**Hand-over after the visit: promotional pen**

The customer sells printed gifts to companies and wants a push-button retractable ballpoint pen of its own. The advertiser's print is what sells it, so the body has to be a good print surface first and a pen second. They expect 2,000,000 a year.

**Print and looks**
- A plain white, straight cylinder that takes a wrap print at least 65 mm long and 35 mm round.
- Logos sit at different places round the body from order to order. The pocket clip must be able to stay off the logo.
- Bright metal-look trim at both ends.

**Size and mass**
- It ships in a tray channel 175 mm long, 16 mm wide and 21 mm deep, clip upward, point out or in.
- Under 15 g with its refill, for mailing.

**Writing**
- Soft, non-slip finger area, at least 28 mm long.
- The point stands out at least 2.5 mm while writing, and lies at least 0.5 mm inside when retracted, to spare shirts.
- Up to 5 N along the pen on the point.

**Refill**
- ISO 12757 type X20, 1.0 mm ball: 106.8 mm long, tube 3.0 mm, tip 2.3 mm, with spring ears 4.3 mm wide starting 27 mm from the point. The tail is open and must get air.
- The owner changes it by hand, without tools.

**Handling**
- One thumb press puts the point out and the next brings it back, at no more than 5 N.
- People fidget with these pens, so expect far more clicks than writing needs.
- Somebody will lean on the button: 60 N must not break it.
- The clip goes over a pocket hem 1.5 mm thick.
- Use is indoors and in pockets, with damp hands but no weather.

# The design

**What loads the pen**

Writing puts 5 N on the ball. The return spring adds 1.7 N with the point out, so the latch and the joints behind it carry 6.7 N. A thumb may lean on the button with 60 N. For refill changes I allow a hard finger twist of 0.2 N m on whatever opens.

**A print face with nothing on it**

1. **The barrel is a plain tube, and the clip belongs to a separate collar.** A clip moulded on the barrel would fix its place against the logo and obstruct printing right round. The collar turns in the barrel instead.

2. **The barrel is 12.5 mm across and 76.5 mm long.** A 35 mm wrap needs only 11.1 mm of diameter. With 0.9 mm walls that leaves a 9.3 mm bore, while the click cam, 8.1 mm across its slots, needs 9.9 mm with its own wall. At 12.5 mm the cam fits and the face is 39.3 mm round.

3. **Two slides form the outside.** A one-piece cavity with 0.5° of draft would taper the tube by 1.3 mm on the diameter. The price is two seams, which show wherever the wrap doesn't cover them. The bore is drafted from both ends, so the wall runs from 0.85 to 1.2 mm; drafted from one end it would reach 1.5 mm.

**Point out, point in**

4. **A rotating cam latches the point.** A side catch with its own release would need a second place to press, and the customer wants the same press for out and in. Four rails inside the collar's spigot guide a plunger and a rotor, and each press turns the rotor 45°. Its four lugs rest alternately in the slots and in notches on the rails. They bear on about 2.8 mm², so 6.7 N gives 2.4 MPa.

5. **The refill travels 4.5 mm and the button 6.5 mm.** The 2 mm of overtravel lifts the lugs past ramps 1.5 mm high. Plunger and rotor are acetal, which slides dry on the ABS cam.

6. **One spring does the work.** Stainless wire of 0.35 mm, 4.1 mm outside, with 13.5 active coils gives 70,000 × 0.35⁴ / (8 × 3.75³ × 13.5) = 0.18 N/mm. From 25 mm free it is 20.5 mm long with the point in (0.8 N), 16 mm with it out (1.7 N) and 14 mm at full press (2.0 N). A second spring would stop the button rattling while the point is out, but adds a piece. I accept the loose button.

7. **The button's rim stops on a lip in the collar.** They meet over about 22 mm², so 60 N gives 2.7 MPa. The load then passes through the collar's shoulder into the barrel's end, not through the click teeth.

**Joints in a thin barrel**

8. **The grip tube enters the barrel on four sprung fingers.** Each diameter is held to ±0.05 mm, so the fit scatters by 0.2 mm. A solid spigot that is never loose could be 0.2 mm tight on a 10.8 mm bore, a stretch of up to 1.9%. Here the first 8 mm guides, 0.04 mm clear as drawn and at most 0.06 mm tight, and the fingers press 0.1 mm tight. A 0.1 mm bead backs them up.

9. **Two ribs in the barrel lie in the fingers' slits and carry the twist.** At about 5.1 mm radius, 0.2 N m puts 39 N on the pair.

10. **The collar has sprung fingers too.** Their barbs press into a groove 0.1 mm deep that runs all round, so the clip turns and stays where it is set. A deeper groove would hold better, but 0.1 mm on a 5.24 mm radius already stretches the barrel 1.9% as it strips off its core.

**Fingers, pocket and refill**

11. **The grip is a 33 mm TPE sleeve**, 13.7 mm at its ends and 12.4 mm at the waist, with two grooved flats. It is stretched 3% over the ABS grip tube and trapped between the tube's ring and the nose.

12. **The nose unscrews in two turns.** Its thread is two 100° arcs, formed by slides through windows that the grip hides. A full thread would be stronger, but needs an unscrewing core in every cavity. With friction of 0.3, 0.2 N m clamps with about 86 N, which puts 15 MPa on the arcs' 5.9 mm².

13. **The clip is a 31 mm cantilever moulded with the collar.** Its pad is moulded 0.5 mm low, so a 1.5 mm hem bends it 2 mm. At 2.2 mm thick that is 3 × 2.2 × 2 / (2 × 31²) = 0.7% strain.

**Making 2,000,000 a year**

- **Barrel, grip tube and collar:** moulded ABS. Bores are drafted, and the slits open along the axis so that the cores draw.
- **Nose and button:** moulded ABS, then plated with 15 µm of copper, nickel and chrome. The nose's guide hole has 0.1 mm of play a side, to leave room for the plating.
- **Grip:** moulded TPE, with the flats facing the two mould halves.
- **Plunger and rotor:** moulded acetal, with teeth and lugs open along the axis.
- **Spring:** coiled, with closed ends against tangling.
- **Refill:** bought complete to the standard.

**Fitting it together**

1. Stretch the grip over the grip tube, up to the ring.
2. Press the barrel on from behind, its ribs in two slits, until it meets the ring.
3. Drop the plunger into the collar from the front.
4. Snap the button on from behind while a mandrel backs the plunger.
5. Put in the rotor, pivot first.
6. Snap this group into the barrel.
7. Insert the refill; a funnel in the barrel leads its tail to the rotor.
8. Slip on the spring and screw the nose home.
9. Test the click and the writing.

**Against the brief**

- **Print face:** met in size; 76.5 mm long, 39.3 mm round and straight. A 35 mm wrap always crosses a seam, so print trials must show whether the slides need a closer fit.
- **White body, bright trim:** met; the barrel is white ABS, the nose and button are chromed.
- **Clip off the logo:** met by the turning collar where the print leaves the clip's width free. A full 35 mm wrap leaves a 4.3 mm gap, narrower than most of the clip, so the clip then overlaps the wrap's edges. That stays open: either the clip becomes narrower than the gap, or the customer must say whether it may cover those edges.
- **Tray:** met; 155.5 mm long, 13.7 mm wide and about 18.3 mm deep over clip and grip.
- **Mass:** met; 12 g with the refill. Thinner walls would save more, but are harder to fill.
- **Finger area:** met; 33 mm.
- **Point out:** met. It is 3.5 mm as set; under load the two joints take up 0.15 mm each and the lugs settle 0.08 mm, which leaves 3.1 mm. The seams open by the same 0.15 mm.
- **Point in:** met; 1 mm inside.
- **5 N writing load:** to be tested. The latch carries it, but the refill has no margin: behind its ears it carries 6.7 N, and its PP tube begins to bow at about π² × 1,400 × 3.5 / 95² = 5 N. The grip tube's neck and the barrel's funnel then catch it, with less than 1 mm of play, and the 67 mm between them hold up to about π² × 1,400 × 3.5 / 67² = 11 N, so it bows a little but doesn't fold.
- **Refill:** met; it changes by hand, and air reaches the tail through the hollow rotor.
- **Thumb force:** 2.0 N from the spring; friction is to be tested.
- **Fidgeting and damp hands:** wear of the click parts and of the chrome is to be tested.
- **60 N on the button:** 2.7 MPa at the stop; to be confirmed by test.
- **1.5 mm hem:** met; the clip's mouth is 2.5 mm and the strain 0.7%, where ABS yields at about 2%.

Weak spots:

- Both barrel catches are only 0.1 mm deep. I estimate that they hold 20 N or more. Pull-test them, and gauge bead and groove, since the front joint loses its hold if both run past their bands.
- A drop straight on to the latched point may unseat the collar. It pushes back in, but if drop tests confirm it, the collar's fingers need more preload.
- The nose's two arcs need a torque test to failure.
- Watch the first shots for sink over the barrel's ribs and in the rotor's head.

design.py (build123d, millimetres) builds the pieces and their assembly, and ends with product, the parts list, where each made piece names the folder of its shop programs. Its other words: bodies: what moves as one, the first standing still; joins: how the copies of a body hold; joints: a tree, each at 0 in the pose drawn; after: joints that move first; holds_by: the pair that keeps a setting, or hand, or load; stops: copies that meet at the end of a range; followers: pushed along until they touch; springs: their two ends; order: each copy with the way it comes from, and how far; show: about six seconds of the product at work; stands: false if it is held, hung or bolted down; comes_out: pulls right out; limbs: a latch, tab or flap that bends as part of its piece; carries: the load of its use; yearly: how many are made in a year; spec: the ratings, loads, sizes and flows of such a product; lead: screwed in along its way; tolerances: datums, sizes and fits that matter, by piece.

FILE: design.py
"""Retractable ballpoint pen, with its point latched out.

Each piece is built along its own z, which runs toward the button; its x points to the clip.
"""
from math import cos, radians, tan

from build123d import *


WALL, DRAFT_ANGLE, LEAD_IN, ROOT_R = 0.9, 0.6, 0.3, 0.2
PLAY, CLOSE_PLAY, SEAT_PLAY, TIGHT = 0.15, 0.1, 0.05, 0.05  # a side: running fits, guides, spigots, the stem
GATE_SINK, GATE_ROOM = 0.8, 1.2  # room over a gate's stub of 0.5 at most, and the length of its recess
DRAFT = tan(radians(DRAFT_ANGLE))

# Refill: ISO 12757 type X20
POINT_OUT, BALL_R, BALL_OUT, TIP_R, TIP_CONE, TIP_CONE_R = 3.5, 0.5, 0.3, 1.15, 2.3, 5
TIP_L, TIP_SHANK, FEED_R = 8.5, 4, 0.3
REFILL_L, REFILL_R, INK_R = 106.8, 1.5, 0.9
EAR_X, EAR_L, EAR_R, EAR_T = 27, 3, 2.15, 0.8

# Spring: 0.8 N with the point in, 1.7 N with it out
SPRING_X, SPRING_R, WIRE, COILS, SPRING_FREE = 11, 2.05, 0.35, 13.5, 25
SPRING_L = EAR_X - SPRING_X

# Nose
NOSE_CONE = [(1.55, 0), (2.2, 1.2), (3.8, 12.4), (4.2, 12.7), (4.8, 17)]  # radius, distance from the front
NOSE_L, FLANGE_R, FLANGE_DOME_R, FLANGE_RIM, NOSE_BLEND = 18.5, 5.9, 2.2, 0.3, 0.6
NOSE_HOLE_L, POCKET_L, HOLLOW_AT, HOLLOW_R, SLEEVE_R, SLEEVE_L, PILOT_L = 1.8, 1.5, 12.5, 2.8, 5.1, 8, 1.5

# Buttress thread 8 x 1.5, right-handed and moulded: the nose is off in two turns, and the other two steady its sleeve
THREAD_R, THREAD_DEPTH, PITCH, TURNS, THREAD_FROM = 4, 0.55, 1.5, 4, 0.95
RIDGE_ROOT, RIDGE_CREST, NUT_ARC, NUT_FROM = 1, 0.45, 100, 0.5
NUT_TURNS = 2  # the nose's two arcs lie in this turn, and the closed ring behind them carries the tightening
NUT_MARGIN, NUT_CORNER_R = 10, 0.5  # their windows run on by so many degrees, into round corners
NECK_R, NECK_L = THREAD_R - THREAD_DEPTH, SLEEVE_L + GATE_SINK  # the sleeve's gated end stands free

# Grip, grip tube and barrel
GRIP_L, GRIP_R, WAIST_R, GRIP_EDGE = 33, 6.9, 6.2, 0.8
GRIP_TURN = 75  # from the clip; neither grip nor collar is keyed
FLAT_MID_R, FLAT_END_R = 5.5, 7.05
GROOVES, GROOVE_PITCH, GROOVE_W, GROOVE_DEPTH = 18, 1.5, 0.45, 0.15
RING_L, RING_R, BARREL_L, BARREL_R = 1, 6.1, 76.5, 6.25
GRIP_STRETCH, TUBE_R, TUBE_CONE_L = 1.03, 4.7, 3.5
SEAT_R, SEAT_L, BORE_DRAFT_ANGLE = 5.4, 15, 0.5
SEAT_TIGHT, SEAT_BAND = 0.05, [-0.05, 0.05]  # the grip tube's press fit: a side, and the band on both diameters
SOLID_L, SOLID_PLAY = 8, 0.02  # the spigot's solid part guides; its four fingers press, and take up the band
BEAD_AT, BEAD_H = 13, 0.1  # a bead backs that fit up; its ramp runs to the spigot's end
KEYS, KEY_FROM, KEY_W, KEY_H = 2, SOLID_L + 0.5, 0.9, 0.5  # the barrel's ribs lie in two slits and carry the torque
FUNNEL_FROM, FUNNEL_ROOT, FUNNEL_THROAT, FUNNEL_TO, FUNNEL_R = 39.5, 0.7, 41.5, 44, 1.7  # in the barrel

# The collar's four sprung fingers catch in a groove of the barrel, shallow enough to strip off its core, and press into it
FINGERS, FINGER_FROM, FINGER_GAP, FINGER_PRELOAD = 4, 13.5, 1.3, 0.1
CATCH_AT, CATCH_H, CATCH_ANGLE, CATCH_CREST, CATCH_L = 18, 0.1, 55, 0.5, 2
CATCH_PLAY = 0.15  # barbs and bead pass their grooves' flanks by so much before the shoulders seat

# Collar and clip; lengths count from the barrel's end
COLLAR_L, COLLAR_SEAM, COLLAR_BEVEL, FRONT_BELLY_R, REAR_BELLY_R = 13, 7.5, 0.5, 120, 40
COLLAR_FRONT_R, COLLAR_R, SEAM_STEP, COLLAR_REAR_R, COLLAR_END_R = 6.35, 6.5, 0.05, 5.95, 5.1
SPIGOT_L = CATCH_AT + CATCH_L
CLIP_ROWS = [  # length, height of the edges, width, crown
    (-28.6, 9.7, 3.4, 0.15), (-27, 9, 4, 0.2), (-25, 8.65, 4.5, 0.25), (-21.5, 9, 5.1, 0.3),
    (-17, 9.7, 5.8, 0.4), (-10, 10.5, 6.7, 0.5), (-3, 10.8, 7.4, 0.55), (2, 10.7, 7.8, 0.55),
    (5, 10.3, 7.8, 0.55), (8, 9, 7.6, 0.6), (10.5, 7.1, 6.8, 0.65), (12.5, 5.1, 5.4, 0.7)]
CLIP_UNDERSIDE = [(8.8, -28.8), (8, -27), (7.65, -24.8), (8, -21.3), (8.6, -16.8), (9.1, -9), (8.85, -1), (8.1, 5.5)]
CLIP_ROOT, CLIP_ROOT_R, CLIP_FOOT = (5.3, 7.4), 2.6, 4
PAD_FRONT, PAD_REAR, PAD_R = (8.8, -28.5), (8.4, -20), 1
PAD_SLOPE = 35
PAD_W, PAD_PRELOAD = 1.6, 0.5  # the pad is moulded lower than it sits on the barrel
CLIP_BEND, CLIP_LIFT = (9.9, -0.1), 6  # where it bends, and the degrees, as moulded, that let 2 mm of cloth under the pad

# Button
BUTTON_OUT, BUTTON_R, BUTTON_BEVEL, BUTTON_DOME = 10, 4.3, 0.8, 0.3
BUTTON_L, BUTTON_TOP, STEM_R, STEM_L = 16, 1.4, 2.6, 6
BARB_AT, BARB_L, BARB_H, SLIT_W, SLIT_L = 3.4, 1.8, 0.5, 1.6, 12  # the plunger's snap
WINDOW_W, WINDOW_L = 4.2, BARB_L + 4 * CLOSE_PLAY  # always inside the collar

# Click mechanism: eight teeth and four lugs, 45 degrees a press
TEETH, LUGS, TOOTH_H, OUT_OF_MESH = 8, 4, 0.8, 12
TRAVEL, OVERTRAVEL, RAMP_H = 4.5, 2, 1.5
RAIL_R, SLOT_R, SLOT_W, LIP_L = 3.25, 4.05, 1.6, 1.1
PLUNGER_BORE_R, STEM_BORE_R, PLUNGER_HEAD, GUIDE_L = 2.2, 1.6, 3.4, 2.4
ROTOR_HEAD, PIVOT_L, SHANK_R, SOCKET_L, VENT_R = 2.6, 9.5, 2.7, 3.5, 1
STEP, STROKE = 360 / TEETH, TRAVEL + OVERTRAVEL
HUB_R, LUG_R = RAIL_R - PLAY, SLOT_R - PLAY

# Stations along the pen, from the point
GRIP_X = POINT_OUT + NOSE_L
BARREL_X = GRIP_X + GRIP_L + RING_L
COLLAR_X = BARREL_X + BARREL_L
BUTTON_X = COLLAR_X + COLLAR_L + BUTTON_OUT - BUTTON_L
LIP_X = BUTTON_X - STROKE - LIP_L  # the lip stops the plunger's guides in front and the button's rim behind
PLUNGER_X = LIP_X - PLUNGER_HEAD  # tips of the plunger's teeth
ROTOR_X = PLUNGER_X - TRAVEL - TOOTH_H * OUT_OF_MESH / (STEP / 2)  # roots of the rotor's teeth, level with the notches
AXIS_Z = GRIP_R


def corners(sketch, *points):
    """The vertices of a sketch that lie at these points."""
    return [sketch.vertices().sort_by_distance(point)[0] for point in points]


def ramp(start, end, z_start, z_end, z_base):
    """A sector between two angles, flat at z_base, whose other face winds from z_start to z_end."""
    inner, outer = PLUNGER_BORE_R - 0.5, SLEEVE_R + 0.5
    with BuildPart() as sector:
        for share in (0, 0.25, 0.5, 0.75, 1):
            z = z_start + (z_end - z_start) * share
            with BuildSketch(Plane.XZ.rotated((0, 0, start + (end - start) * share))):
                Polygon((inner, z_base), (outer, z_base), (outer, z), (inner, z), align=None)
        loft()
    return sector.part


def vee(z_base):
    """The two flanks of one V tooth, which peaks at angle 0."""
    return [ramp(-STEP / 2, 0, 0, TOOTH_H, z_base), ramp(0, STEP / 2, TOOTH_H, 0, z_base)]


def lug_section():
    """The four keys that run in the cam's slots."""
    with BuildSketch() as keys:
        with PolarLocations(0, LUGS), Locations((LUG_R, -SLOT_W / 2)):
            Rectangle(LUG_R, SLOT_W - 2 * PLAY)
        Circle(LUG_R, mode=Mode.INTERSECT)
        Circle(STEM_R, mode=Mode.SUBTRACT)
    return keys.sketch


def seat_r(depth):
    """The barrel's bore, so far in from either end."""
    return SEAT_R - depth * tan(radians(BORE_DRAFT_ANGLE))


def catch(z, preload=0):
    """Section of the barrel's groove, whose steep flank is at z; with a preload, of the fingers' barbs"""
    crest_r, height = seat_r(CATCH_AT) + CATCH_H + preload, CATCH_H + preload + 2 * SEAT_PLAY
    with BuildSketch() as section:
        Polygon((crest_r - height, z + height / tan(radians(CATCH_ANGLE))), (crest_r - height, z - CATCH_L),
                (crest_r, z - CATCH_CREST), (crest_r, z), align=None)
    return section.sketch


def bead(z, tight=0, play=0):
    """Section of the grip tube's bead, with the barrel's mouth at z; with play and not tight, of its groove"""
    with BuildSketch() as section, Locations((seat_r(BEAD_AT) + tight, z + BEAD_AT)):
        Polygon((-BEAD_H, -play - 2 * BEAD_H / tan(radians(CATCH_ANGLE))), (BEAD_H, -play), (BEAD_H, CATCH_CREST),
                (-BEAD_H, SEAT_L - BEAD_AT), align=None)
    return section.sketch


def ridge(root_r, way, z, turns):
    """A length of the thread, with its square flank at z: way 1 on the grip tube, -1 in the nose"""
    crest_r, sunk_r = root_r + way * THREAD_DEPTH, root_r - way * LEAD_IN
    with BuildPart() as thread:
        with BuildLine():
            Helix(PITCH, turns * PITCH, root_r, center=(0, 0, z))
        with BuildSketch(Plane.XZ):
            Polygon((sunk_r, z), (crest_r, z), (crest_r, z - way * RIDGE_CREST), (root_r, z - way * RIDGE_ROOT),
                    (sunk_r, z - way * RIDGE_ROOT), align=None)
        sweep(is_frenet=True)
    return thread.part


def nut_arcs():
    """Where the two opposite arcs of the nose's thread begin: angle and length."""
    angles = [360 * NUT_TURNS - back - NUT_ARC / 2 for back in (90, 270)]
    return [(angle, NOSE_L + THREAD_FROM + PITCH * angle / 360) for angle in angles]


def nut_windows():
    start, end = -NUT_MARGIN, NUT_ARC + NUT_MARGIN
    with BuildPart() as windows:
        for angle, z in nut_arcs():
            add(ramp(angle + start, angle + end, z + PITCH * start / 360, z + PITCH * end / 360, NOSE_L + NUT_FROM))
            rear = windows.edges(Select.LAST).sort_by(Axis.Z)[-4:]
            fillet([rear.first, rear.last], NUT_CORNER_R)
    return windows.part


def make_nose():
    rim, seat, end = (FLANGE_R, NOSE_L - FLANGE_RIM), SPRING_X - POINT_OUT, NOSE_L + SLEEVE_L
    hole_r, throat_r, pocket_r = TIP_R + CLOSE_PLAY, REFILL_R + CLOSE_PLAY, SPRING_R + CLOSE_PLAY
    pilot_r, nut_r, nut_from = NECK_R + CLOSE_PLAY, THREAD_R + CLOSE_PLAY, NOSE_L + NUT_FROM
    stop = NOSE_L - PILOT_L  # this shoulder tightens on the end of the grip tube's neck
    with BuildPart() as nose:
        with BuildSketch(Plane.XZ) as outline:
            with BuildLine():
                Polyline((0, 0), *NOSE_CONE)
                RadiusArc(NOSE_CONE[-1], rim, -FLANGE_DOME_R)
                Polyline(rim, (FLANGE_R, NOSE_L), (SLEEVE_R, NOSE_L), (SLEEVE_R, end - LEAD_IN),
                         (SLEEVE_R - LEAD_IN / 2, end), (0, end), (0, 0))  # sleeve inside the grip
            make_face()
            fillet(corners(outline, NOSE_CONE[1], NOSE_CONE[-1]), NOSE_BLEND)
            fillet(corners(outline, (SLEEVE_R, NOSE_L)), ROOT_R)
        revolve(axis=Axis.Z)
        with BuildSketch(Plane.XZ):  # guide hole and throat for the X20 refill, spring seat and hollow
            Polygon((0, 0), (hole_r, 0), (hole_r, NOSE_HOLE_L), (throat_r, NOSE_HOLE_L + 2 * LEAD_IN),
                    (throat_r + DRAFT * (seat - NOSE_HOLE_L), seat), (pocket_r, seat), (pocket_r, seat + POCKET_L),
                    (HOLLOW_R, HOLLOW_AT), (HOLLOW_R + DRAFT * (stop - HOLLOW_AT), stop),
                    (pilot_r - DRAFT * (nut_from - stop), stop), (pilot_r, nut_from),
                    (nut_r, nut_from), (nut_r + DRAFT * SLEEVE_L, end), (0, end), align=None)
        revolve(axis=Axis.Z, mode=Mode.SUBTRACT)
        add([ridge(nut_r, -1, z - SEAT_PLAY, NUT_ARC / 360).rotate(Axis.Z, angle) for angle, z in nut_arcs()])
        add(nut_windows(), mode=Mode.SUBTRACT)  # their rear edges are the thread's square flank
    return nose.part


def spigot_slits():
    """The slits that let the end of the grip tube's spigot give, and take the barrel's keys"""
    return finger_gaps(-(GRIP_L + RING_L + SOLID_L)).rotate(Axis.X, 180)


def make_grip_tube():
    shoulder, throat_r, cone_to = GRIP_L + RING_L, EAR_R + 2 * PLAY, NECK_L + TUBE_CONE_L
    ring_foot, spigot_foot = (TUBE_R + DRAFT * (GRIP_L - NECK_L), GRIP_L), (SEAT_R - SOLID_PLAY, shoulder)
    end, press_r = shoulder + SEAT_L, seat_r(BEAD_AT) + SEAT_TIGHT
    with BuildPart() as tube:
        add(ridge(NECK_R, 1, THREAD_FROM, TURNS))
        with BuildSketch(Plane.XZ), Locations((NECK_R, THREAD_FROM - CLOSE_PLAY)):  # the thread runs in on a chamfer
            Polygon((-PITCH, -PITCH), (PITCH, -PITCH), (PITCH, PITCH), align=None)
        revolve(axis=Axis.Z, mode=Mode.SUBTRACT)
        with BuildSketch(Plane.XZ) as outline:  # its neck passes the X20 refill's ears
            Polygon((throat_r + LEAD_IN / 2, -PILOT_L), (NECK_R - LEAD_IN / 2, -PILOT_L), (NECK_R, LEAD_IN - PILOT_L),
                    (NECK_R, NECK_L), (TUBE_R, NECK_L), ring_foot, (RING_R, GRIP_L), (RING_R, shoulder), spigot_foot,
                    (seat_r(SOLID_L) - SOLID_PLAY, shoulder + SOLID_L), (press_r, shoulder + BEAD_AT), (press_r - BEAD_H, end),
                    (TUBE_R - WALL + DRAFT * (end - NECK_L), end), (TUBE_R - WALL, cone_to),
                    (throat_r + DRAFT * (NECK_L + PILOT_L), NECK_L), (throat_r, LEAD_IN - PILOT_L), align=None)
            fillet(corners(outline, ring_foot, spigot_foot), ROOT_R)
            fillet(corners(outline, (NECK_R, NECK_L)), ROOT_R / 2)
            add(bead(shoulder, SEAT_TIGHT))
        revolve(axis=Axis.Z)
        add(spigot_slits(), mode=Mode.SUBTRACT)
    return tube.part


def make_grip():
    bore_r, mouth_r, middle = TUBE_R / GRIP_STRETCH, SLEEVE_R + SEAT_PLAY, GRIP_L / 2
    with BuildPart() as grip:
        with BuildSketch(Plane.XZ) as outline:
            with BuildLine():
                ThreePointArc((GRIP_R, 0), (WAIST_R, middle), (GRIP_R, GRIP_L))
                Polyline((GRIP_R, GRIP_L), (bore_r + DRAFT * (GRIP_L - NECK_L), GRIP_L), (bore_r, NECK_L),
                         (mouth_r, NECK_L), (mouth_r + DRAFT * NECK_L, 0), (GRIP_R, 0))  # clears the nose's sleeve
            make_face()
            fillet(outline.vertices().group_by(Axis.X)[-1], GRIP_EDGE)
        revolve(axis=Axis.Z)
        with BuildSketch(Plane.XZ):  # oval finger flat with its cross grooves
            with BuildLine():
                flat = ThreePointArc((FLAT_END_R, 0), (FLAT_MID_R, middle), (FLAT_END_R, GRIP_L))
                Line(flat @ 1, flat @ 0)
            make_face()
            offsets = [(k - (GROOVES - 1) / 2) * GROOVE_PITCH for k in range(GROOVES)]
            with Locations(*[flat @ (0.5 + along / flat.length) for along in offsets]):
                Ellipse(GROOVE_DEPTH, GROOVE_W / 2)
            mirror(about=Plane.YZ)  # the far side's flat
        extrude(amount=GRIP_R, both=True, mode=Mode.SUBTRACT)
    return grip.part


def make_barrel():
    """Its funnel leads a new refill into the rotor, and keeps the rotor in while there is none"""
    back, rim_r = FUNNEL_FROM + FUNNEL_ROOT, FUNNEL_R + WALL
    back_r = seat_r(BARREL_L - back)
    with BuildPart() as barrel:
        with BuildSketch(Plane.XZ) as wall:  # drafted from both ends; the funnel's root is thin, against sink
            Polygon((BARREL_R, 0), (BARREL_R, BARREL_L), (SEAT_R, BARREL_L), (back_r, back), (back_r - LEAD_IN, back + 2 * LEAD_IN),
                    (rim_r, FUNNEL_THROAT + 2 * LEAD_IN), (rim_r, FUNNEL_TO), (FUNNEL_R, FUNNEL_TO),
                    (FUNNEL_R, FUNNEL_THROAT), (seat_r(FUNNEL_FROM), FUNNEL_FROM), (SEAT_R, 0), align=None)
            chamfer(corners(wall, (SEAT_R, 0), (SEAT_R, BARREL_L)), ROOT_R)
            add([bead(0, play=CATCH_PLAY), catch(BARREL_L - CATCH_AT + CATCH_PLAY)], mode=Mode.SUBTRACT)
        revolve(axis=Axis.Z)
        with BuildSketch(Plane.XY.offset(KEY_FROM)):  # keys under the seams; they run to the funnel, so the core draws
            with PolarLocations(seat_r(KEY_FROM), KEYS):
                Rectangle(2 * KEY_H, KEY_W)
        extrude(amount=FUNNEL_FROM + KEY_H - KEY_FROM, taper=-BORE_DRAFT_ANGLE)
        chamfer(barrel.edges().filter_by_position(Axis.Z, KEY_FROM, KEY_FROM).filter_by(GeomType.LINE), ROOT_R)
    return barrel.part


def clip():
    """The collar's arched pocket clip."""
    low = BARREL_R - PAD_PRELOAD - PAD_R * (1 / cos(radians(PAD_SLOPE)) - 1)
    heel = (low, PAD_FRONT[1] + (PAD_FRONT[0] - low) / tan(radians(PAD_SLOPE)))
    with BuildPart() as arch:
        for z, height, width, crown in CLIP_ROWS:
            with BuildSketch(Plane.XY.offset(z)):
                with BuildLine():
                    top = ThreePointArc((height, -width / 2), (height + crown, 0), (height, width / 2))
                    Polyline(top @ 1, (CLIP_FOOT, width / 2), (CLIP_FOOT, -width / 2), top @ 0)
                make_face()
        loft()
        with BuildSketch(Plane.XZ, mode=Mode.PRIVATE) as gap:
            with BuildLine():
                Spline(*CLIP_UNDERSIDE)
                RadiusArc(CLIP_UNDERSIDE[-1], CLIP_ROOT, -CLIP_ROOT_R)
                Polyline(CLIP_ROOT, (0, CLIP_ROOT[1]), (0, CLIP_UNDERSIDE[0][1]), CLIP_UNDERSIDE[0])
            make_face()
        for side in (1, -1):  # the underside is drafted both ways
            extrude(gap.sketch, BARREL_R, dir=(2 * DRAFT, side, 2 * DRAFT), mode=Mode.SUBTRACT)
        with BuildSketch(Plane.XZ) as pad:  # with a lead-in each way
            Polygon(PAD_FRONT, PAD_REAR, heel, align=None)
            fillet(corners(pad, heel), PAD_R)
        extrude(amount=PAD_W / 2, both=True)
    return arch.part


def cam():
    """The collar's four rails: each ends in one ramp to a notch and one to the next slot"""
    lip, notch = LIP_X - COLLAR_X, ROTOR_X - COLLAR_X
    tips, stop, outer_r = notch - RAMP_H, lip + LIP_L, SLOT_R + 0.25
    with BuildPart() as rails:
        with BuildSketch(Plane.XZ):
            Polygon((RAIL_R + DRAFT * (stop - tips), tips), (outer_r, tips), (outer_r, stop), (RAIL_R, stop), align=None)
        revolve(axis=Axis.Z)
        with PolarLocations(0, TEETH):
            add(ramp(0, STEP, tips, notch, tips - 1), mode=Mode.SUBTRACT)
        with BuildSketch(Plane.XY.offset(lip)):  # slots
            with PolarLocations(0, LUGS, start_angle=STEP), Locations((SLOT_R, -SLOT_W / 2)):
                Rectangle(SLOT_R, SLOT_W)
        extrude(amount=tips - lip - 1, taper=-DRAFT_ANGLE, mode=Mode.SUBTRACT)
    return rails.part


def finger_gaps(z=-FINGER_FROM):
    """The slits that part the end of a spigot into fingers"""
    with BuildPart() as gaps:
        with BuildSketch(Plane.XY.offset(z)):
            with PolarLocations(SEAT_R - WALL / 2, FINGERS, start_angle=STEP):
                Rectangle(3 * WALL, FINGER_GAP)
        extrude(amount=-2 * SPIGOT_L, taper=-DRAFT_ANGLE)
        fillet(gaps.edges().group_by(Axis.Z)[-1], 2 * ROOT_R)
    return gaps.part


def make_collar():
    stop, spigot_r, guide_r = LIP_X + LIP_L - COLLAR_X, SEAT_R - SEAT_PLAY, BUTTON_R + PLAY
    front, rear = (COLLAR_FRONT_R, 0), (COLLAR_REAR_R, COLLAR_L - COLLAR_BEVEL)
    seam = [(COLLAR_R, COLLAR_SEAM), (COLLAR_R - SEAM_STEP, COLLAR_SEAM)]
    with BuildPart() as collar:
        with BuildSketch(Plane.XZ) as outline:
            with BuildLine():
                Polyline((0, -SPIGOT_L), (seat_r(SPIGOT_L) - SEAT_PLAY, -SPIGOT_L), (spigot_r, 0), front)  # spigot
                RadiusArc(front, seam[0], -FRONT_BELLY_R)
                Line(*seam)
                RadiusArc(seam[1], rear, -REAR_BELLY_R)
                Polyline(rear, (COLLAR_END_R, COLLAR_L), (0, COLLAR_L), (0, -SPIGOT_L))
            make_face()
            fillet(corners(outline, (spigot_r, 0)), ROOT_R)
            add(catch(-CATCH_AT, FINGER_PRELOAD))
        revolve(axis=Axis.Z)
        add(finger_gaps(), mode=Mode.SUBTRACT)
        add(clip())
        with BuildSketch(Plane.XZ):  # bores for the cam and for the button
            Polygon((0, -SPIGOT_L), (SLOT_R + DRAFT * (SPIGOT_L + stop), -SPIGOT_L), (SLOT_R, stop), (guide_r, stop),
                    (guide_r + DRAFT * (COLLAR_L - stop), COLLAR_L), (0, COLLAR_L), align=None)
        revolve(axis=Axis.Z, mode=Mode.SUBTRACT)
        add(cam())
    return collar.part

def hook_reliefs():
    """The room beside the button's two hooks, which joins their windows into a ring groove"""
    with BuildPart() as reliefs:
        with BuildSketch():
            Circle(STEM_R + BARB_H + PLAY)
            Rectangle(2 * BUTTON_R, WINDOW_W - 2 * ROOT_R, mode=Mode.SUBTRACT)
        extrude(amount=BARB_AT + BARB_L + CLOSE_PLAY, taper=DRAFT_ANGLE)
    return reliefs.part

def make_button():
    """The plunger's barbs are wider than the gaps between its hooks, so it snaps on at any angle"""
    edge, floor = BUTTON_L - BUTTON_DOME, BUTTON_L - BUTTON_TOP
    side_r, bore_r = BUTTON_R - DRAFT * edge, STEM_R - TIGHT
    with BuildPart() as button:
        with BuildSketch(Plane.XZ) as outline:
            with BuildLine():
                wall = Polyline((0, BUTTON_L), (0, floor), (bore_r - DRAFT * (floor - STEM_L), floor), (bore_r, STEM_L),
                                (bore_r, 0), (BUTTON_R, 0), (side_r, edge - BUTTON_BEVEL), (side_r - BUTTON_BEVEL, edge))
                TangentArc(wall @ 0, wall @ 1, tangent=(1, 0))
            make_face()
            fillet(corners(outline, (bore_r, floor), (bore_r, 0)), ROOT_R)
        revolve(axis=Axis.Z)
        with BuildSketch(Plane.YZ), Locations((0, BARB_AT + BARB_L / 2)):  # windows for the barbs
            RectangleRounded(WINDOW_W, WINDOW_L, ROOT_R)
        extrude(amount=BUTTON_R, both=True, mode=Mode.SUBTRACT)
        add(hook_reliefs(), mode=Mode.SUBTRACT)
        with Locations((BUTTON_R, 0, 0)):  # gate recess
            Box(2 * GATE_SINK, 2 * BUTTON_R, 2 * GATE_ROOM, mode=Mode.SUBTRACT)
    return button.part


def plunger_bore():
    """The room for the rotor's pivot, which narrows inside the stem"""
    shoulder = BUTTON_X - PLUNGER_X
    with BuildPart() as bore:
        with BuildSketch(Plane.XZ):
            Polygon((0, 0), (PLUNGER_BORE_R, 0), (PLUNGER_BORE_R - DRAFT * PIVOT_L, PIVOT_L + LEAD_IN),
                    (STEM_BORE_R + DRAFT * STEM_L, shoulder - LEAD_IN), (STEM_BORE_R, shoulder + STEM_L),
                    (0, shoulder + STEM_L), align=None)
        revolve(axis=Axis.Z)
    return bore.part


def make_plunger():
    """Slides in the cam without turning, and drives the rotor by its teeth"""
    shoulder = BUTTON_X - PLUNGER_X
    end, barb_r = shoulder + STEM_L, STEM_R - TIGHT
    with BuildPart() as plunger:
        with BuildSketch(Plane.XZ) as outline:
            Polygon((0, 0), (HUB_R - DRAFT * PLUNGER_HEAD, 0), (HUB_R, PLUNGER_HEAD),
                    (HUB_R - DRAFT * (shoulder - PLUNGER_HEAD), shoulder), (STEM_R, shoulder), (STEM_R, end - LEAD_IN),
                    (STEM_R - LEAD_IN / 3, end), (0, end), align=None)
            fillet(corners(outline, (STEM_R, shoulder)), ROOT_R)
        revolve(axis=Axis.Z)
        for offset in (BARB_H, -BARB_H):  # crescent barbs, which close up to a circle of the button's bore
            with BuildSketch(Plane.XZ), Locations((offset, shoulder + BARB_AT)):
                Polygon((0, 0), (barb_r, 0), (barb_r, LEAD_IN), (barb_r - BARB_H, BARB_L), (0, BARB_L), align=None)
            revolve(axis=Axis((offset, 0, 0), (0, 0, 1)))
        add(plunger_bore(), mode=Mode.SUBTRACT)
        with PolarLocations(0, TEETH, start_angle=OUT_OF_MESH):
            add(vee(-1), mode=Mode.SUBTRACT)
        with BuildSketch(Plane.XY.offset(PLUNGER_HEAD)):  # guides
            add(lug_section())
        extrude(amount=-GUIDE_L)
        with BuildSketch(Plane.XZ), Locations((0, end)):  # the slit lets them spring in
            SlotOverall(2 * SLIT_L, SLIT_W, rotation=90)
        extrude(amount=LUG_R, both=True, mode=Mode.SUBTRACT)
    return plunger.part


def make_rotor():
    """Carries the refill's tail; its lugs sit in the notches and in the slots by turns"""
    floor = REFILL_L - ROTOR_X
    front, socket_r, pivot_r = floor - SOCKET_L, REFILL_R + CLOSE_PLAY, PLUNGER_BORE_R - PLAY
    with BuildPart() as lugs:
        extrude(lug_section(), amount=-ROTOR_HEAD)
        with PolarLocations(0, LUGS):
            add(ramp(-STEP, 0, -RAMP_H, 0, 1), mode=Mode.SUBTRACT)
    with BuildPart() as rotor:
        with BuildSketch(Plane.XY.offset(-ROTOR_HEAD)):
            Circle(HUB_R)
        extrude(amount=ROTOR_HEAD + TOOTH_H, taper=DRAFT_ANGLE)
        with PolarLocations(0, TEETH):
            add(vee(TOOTH_H + 1), mode=Mode.SUBTRACT)
        add(lugs.part)
        with BuildSketch(Plane.XZ):  # shank and pivot
            Polygon((0, front), (SHANK_R, front), (SHANK_R - DRAFT * (front + ROTOR_HEAD), -ROTOR_HEAD),
                    (pivot_r, -ROTOR_HEAD), (pivot_r, TOOTH_H), (pivot_r - DRAFT * PIVOT_L, PIVOT_L), (0, PIVOT_L), align=None)
        revolve(axis=Axis.Z)
        with BuildSketch(Plane.XZ):  # socket for the X20 refill, and its vent
            Polygon((0, front), (SHANK_R - LEAD_IN, front), (socket_r, front + SOCKET_L / 2), (socket_r, floor),
                    (VENT_R - DRAFT * (floor + ROTOR_HEAD), floor), (VENT_R, -ROTOR_HEAD),
                    (VENT_R + DRAFT * (ROTOR_HEAD + PIVOT_L), PIVOT_L), (0, PIVOT_L), align=None)
        revolve(axis=Axis.Z, mode=Mode.SUBTRACT)
    return rotor.part


def make_spring():
    with BuildPart() as spring:
        with BuildSketch():
            Circle(SPRING_R)
            Circle(SPRING_R - WIRE, mode=Mode.SUBTRACT)
        extrude(amount=SPRING_L)
    return spring.part


def make_refill_tube():
    with BuildPart() as tube:
        with BuildSketch(Plane.XY.offset(TIP_L)):
            Circle(REFILL_R)
        extrude(amount=REFILL_L - TIP_L)
        with BuildSketch(Plane.XZ), Locations((0, EAR_X)):  # pinched ears that take the spring
            Trapezoid(2 * EAR_R, EAR_L, 75, align=(Align.CENTER, Align.MIN))
        extrude(amount=EAR_T / 2, both=True)
        Hole(INK_R, depth=REFILL_L)
    return tube.part


def make_refill_tip():
    lip, end = (BALL_R, BALL_OUT), TIP_L + TIP_SHANK
    with BuildPart() as tip:
        with BuildSketch(Plane.XZ):
            with BuildLine():
                RadiusArc(lip, (TIP_R, TIP_CONE), -TIP_CONE_R)
                Polyline((TIP_R, TIP_CONE), (TIP_R, TIP_L), (INK_R, TIP_L), (INK_R, end), (FEED_R, end), (FEED_R, BALL_OUT), lip)
            make_face()
        revolve(axis=Axis.Z)
        add(make_refill_ball(), mode=Mode.SUBTRACT)
    return tip.part


def make_refill_ball():
    with BuildPart() as ball, Locations((0, 0, BALL_R)):
        Sphere(BALL_R)
    return ball.part


def on_axis(x):
    return [x, 0, AXIS_Z]


def station(x, turn=0):
    """Lays a piece on the pen's axis, x behind the point."""
    return Location(Plane(tuple(on_axis(x)), x_dir=(0, 0, 1), z_dir=(1, 0, 0))) * Rot(0, 0, turn)


if __name__ == "__main__":
    assembly = Compound(children=[
        station(BARREL_X, STEP) * make_barrel(),  # Barrel-1
        station(GRIP_X) * make_grip_tube(),  # Grip tube-1
        station(GRIP_X, GRIP_TURN) * make_grip(),  # Grip-1
        station(POINT_OUT) * make_nose(),  # Nose-1
        station(COLLAR_X) * make_collar(),  # Collar-1
        station(PLUNGER_X, STEP) * make_plunger(),  # Plunger-1
        station(BUTTON_X, STEP) * make_button(),  # Button-1
        station(ROTOR_X) * make_rotor(),  # Rotor-1
        station(SPRING_X) * make_spring(),  # Spring-1
        station(0) * make_refill_tube(),  # Refill tube-1
        station(0) * make_refill_tip(),  # Refill tip-1
        station(0) * make_refill_ball(),  # Refill ball-1
    ])

GREY, REFILL = "#646e67", "ballpoint refill ISO 12757 X20, 1.0 mm"
REFILL_PARTS = ["Refill tube-1", "Refill tip-1", "Refill ball-1"]
FORWARD, BACK = [-1, 0, 0], [1, 0, 0]
SEAT_FITS = [(seat_r(SOLID_L / 2), SOLID_L / 2, -SOLID_PLAY),  # the barrel's radius, depth, and how tight the grip tube is there
             (seat_r(BEAD_AT) + BEAD_H, BEAD_AT + CATCH_CREST / 2, SEAT_TIGHT)]
CATCH_R, CATCH_MID = seat_r(CATCH_AT) + CATCH_H, CATCH_AT + CATCH_CREST / 2  # the floor of the collar's groove

product = {
    "name": "Retractable ballpoint pen",
    "yearly": 2000000,
    "pieces": {
        "Barrel": {"folder": "barrel", "material": "ABS", "finish": "white plastic"},
        "Grip tube": {"folder": "grip_tube", "material": "ABS", "finish": f"{GREY} plastic"},
        "Grip": {"folder": "grip", "material": "TPE", "finish": f"{GREY} rubber"},
        "Nose": {"folder": "nose", "material": "ABS", "finish": "chrome"},
        "Collar": {"folder": "collar", "material": "ABS", "finish": f"{GREY} plastic"},
        "Plunger": {"folder": "plunger", "material": "acetal (POM)", "finish": "white plastic"},
        "Button": {"folder": "button", "material": "ABS", "finish": "chrome"},
        "Rotor": {"folder": "rotor", "material": "acetal (POM)", "finish": "white plastic"},
        "Spring": {"folder": "spring", "material": "stainless steel 304", "finish": "stainless steel"},
        "Refill tube": {"bought": REFILL, "material": "PP", "finish": "#1c2a5a plastic", "grams": 0.65},
        "Refill tip": {"bought": REFILL, "material": "brass", "finish": "brass", "grams": 0.3},
        "Refill ball": {"bought": REFILL, "material": "tungsten carbide", "finish": "steel", "grams": 0.01},
    },
    "bodies": {"frame": ["Barrel-1"], "nose": ["Nose-1"], "collar": ["Collar-1"], "button": ["Plunger-1", "Button-1"],
               "refill": REFILL_PARTS, "rotor": ["Rotor-1"]},
    "joins": [["Grip tube-1", "Barrel-1", "press"],  # keyed, and driven in to the ring, where its bead drops into the groove
              ["Grip-1", "Grip tube-1", "press"],  # stretched on, and trapped between ring and nose
              ["Button-1", "Plunger-1", "snap"],  # pressed on while a mandrel backs the plunger
              ["Collar-1", "Barrel-1", "snap"]],  # the groove runs all round, so the collar still turns
    "joints": [
        # The collar's spigot runs free in the barrel; its fingers take the writing load and keep the clip where it is set
        {"name": "swivel", "type": "hinge", "on": "frame", "moves": "collar", "at": on_axis(COLLAR_X), "axis": BACK,
         "holds_by": ["Collar-1", "Barrel-1"]},
        {"name": "press", "type": "slide", "on": "collar", "moves": "button", "at": on_axis(BUTTON_X), "axis": FORWARD,
         "range": [0, STROKE]},
        # The refill is also free to turn; it passes OVERTRAVEL only if the rotor is forced over the teeth
        {"name": "feed", "type": "slide", "on": "collar", "moves": "refill", "at": on_axis(EAR_X), "axis": FORWARD,
         "range": [-TRAVEL, OVERTRAVEL + TOOTH_H / 2]},
        {"name": "index", "type": "hinge", "on": "refill", "moves": "rotor", "at": on_axis(ROTOR_X), "axis": BACK,
         "after": {"press": STROKE}},
        {"name": "unscrew", "type": "screw", "on": "frame", "moves": "nose", "at": on_axis(GRIP_X), "axis": FORWARD,
         "pitch": PITCH, "range": [0, 360 * NUT_TURNS], "comes_out": True, "holds_by": ["Nose-1", "Grip tube-1"]},
    ],
    "stops": [{"joint": "press", "at": 0, "between": ["Plunger-1", "Collar-1"]},
              {"joint": "press", "at": STROKE, "between": ["Button-1", "Collar-1"]}],
    "followers": [{"joint": "feed", "between": ["Rotor-1", "Plunger-1", "Collar-1"], "toward": -1}],
    "springs": [{"copy": "Spring-1", "from": ["nose", on_axis(SPRING_X)], "to": ["refill", on_axis(EAR_X)]}],
    "limbs": [{"name": "clip", "of": "Collar-1", "box": [[BARREL_R - PAD_PRELOAD - 0.1, -5, -30], [13, 5, CLIP_BEND[1]]],
               "at": [COLLAR_X + CLIP_BEND[1], 0, AXIS_Z + CLIP_BEND[0]], "axis": [0, 1, 0], "range": [0, CLIP_LIFT]}],
    "order": [
        {"put": ["Grip tube-1"]},
        {"put": ["Grip-1"], "from": FORWARD, "travel": 40},
        {"put": ["Barrel-1"], "from": BACK, "travel": 15},
        {"group": "click", "steps": [
            {"put": ["Collar-1"]},
            {"put": ["Plunger-1"], "from": FORWARD, "travel": 50},
            {"put": ["Button-1"], "from": BACK, "travel": 10},
            {"put": ["Rotor-1"], "from": FORWARD, "travel": 40}]},
        {"put": ["@click"], "from": BACK, "travel": 35},
        {"put": REFILL_PARTS, "from": FORWARD, "travel": 90},
        {"put": ["Spring-1"], "from": FORWARD, "travel": 30},
        {"put": ["Nose-1"], "path": [[-NUT_TURNS * PITCH, 0, 0], [-30, 0, 0]], "lead": PITCH, "at": on_axis(GRIP_X)},
    ],
    "show": [
        {"move": {"press": STROKE}, "seconds": 0.9},
        {"move": {"index": OUT_OF_MESH}, "seconds": 0.2},
        {"move": {"press": TRAVEL, "index": STEP}, "seconds": 0.4},
        {"move": {"press": 0}, "seconds": 0.7},
        {"move": {"press": STROKE}, "seconds": 1.3},
        {"move": {"index": STEP + OUT_OF_MESH}, "seconds": 0.2},
        {"move": {"press": TRAVEL, "index": 2 * STEP}, "seconds": 0.4},
        {"move": {"press": 0}, "seconds": 0.7},
        {"move": {"clip": CLIP_LIFT}, "seconds": 0.6},
        {"move": {"clip": 0}, "seconds": 0.6},
    ],
    "tolerances": {
        "Barrel": {"features": [{"at": [0, r, z], "size": SEAT_BAND} for r, z, _ in SEAT_FITS]
                   + [{"at": [0, CATCH_R, BARREL_L - CATCH_MID], "size": SEAT_BAND}]},
        "Collar": {"features": [{"at": [0, CATCH_R + FINGER_PRELOAD, -CATCH_MID], "size": SEAT_BAND}]},
        "Grip tube": {"features": [{"at": [0, r + tight, GRIP_L + RING_L + z], "size": SEAT_BAND} for r, z, tight in SEAT_FITS]},
    },
    "stands": False,
    "carries": [{"on": ["Refill tip-1"], "newtons": 5, "way": BACK}],
    "spec": {"size": [BUTTON_X + BUTTON_L, 2 * GRIP_R, None], "grams": 12,
             "work": [{"drive": "press", "by": "finger", "out": "feed", "travel": OVERTRAVEL}],
             "loads": [{"on": "Refill tip-1", "newtons": 5, "way": BACK}, {"joint": "press", "newtons": 60}]},
}
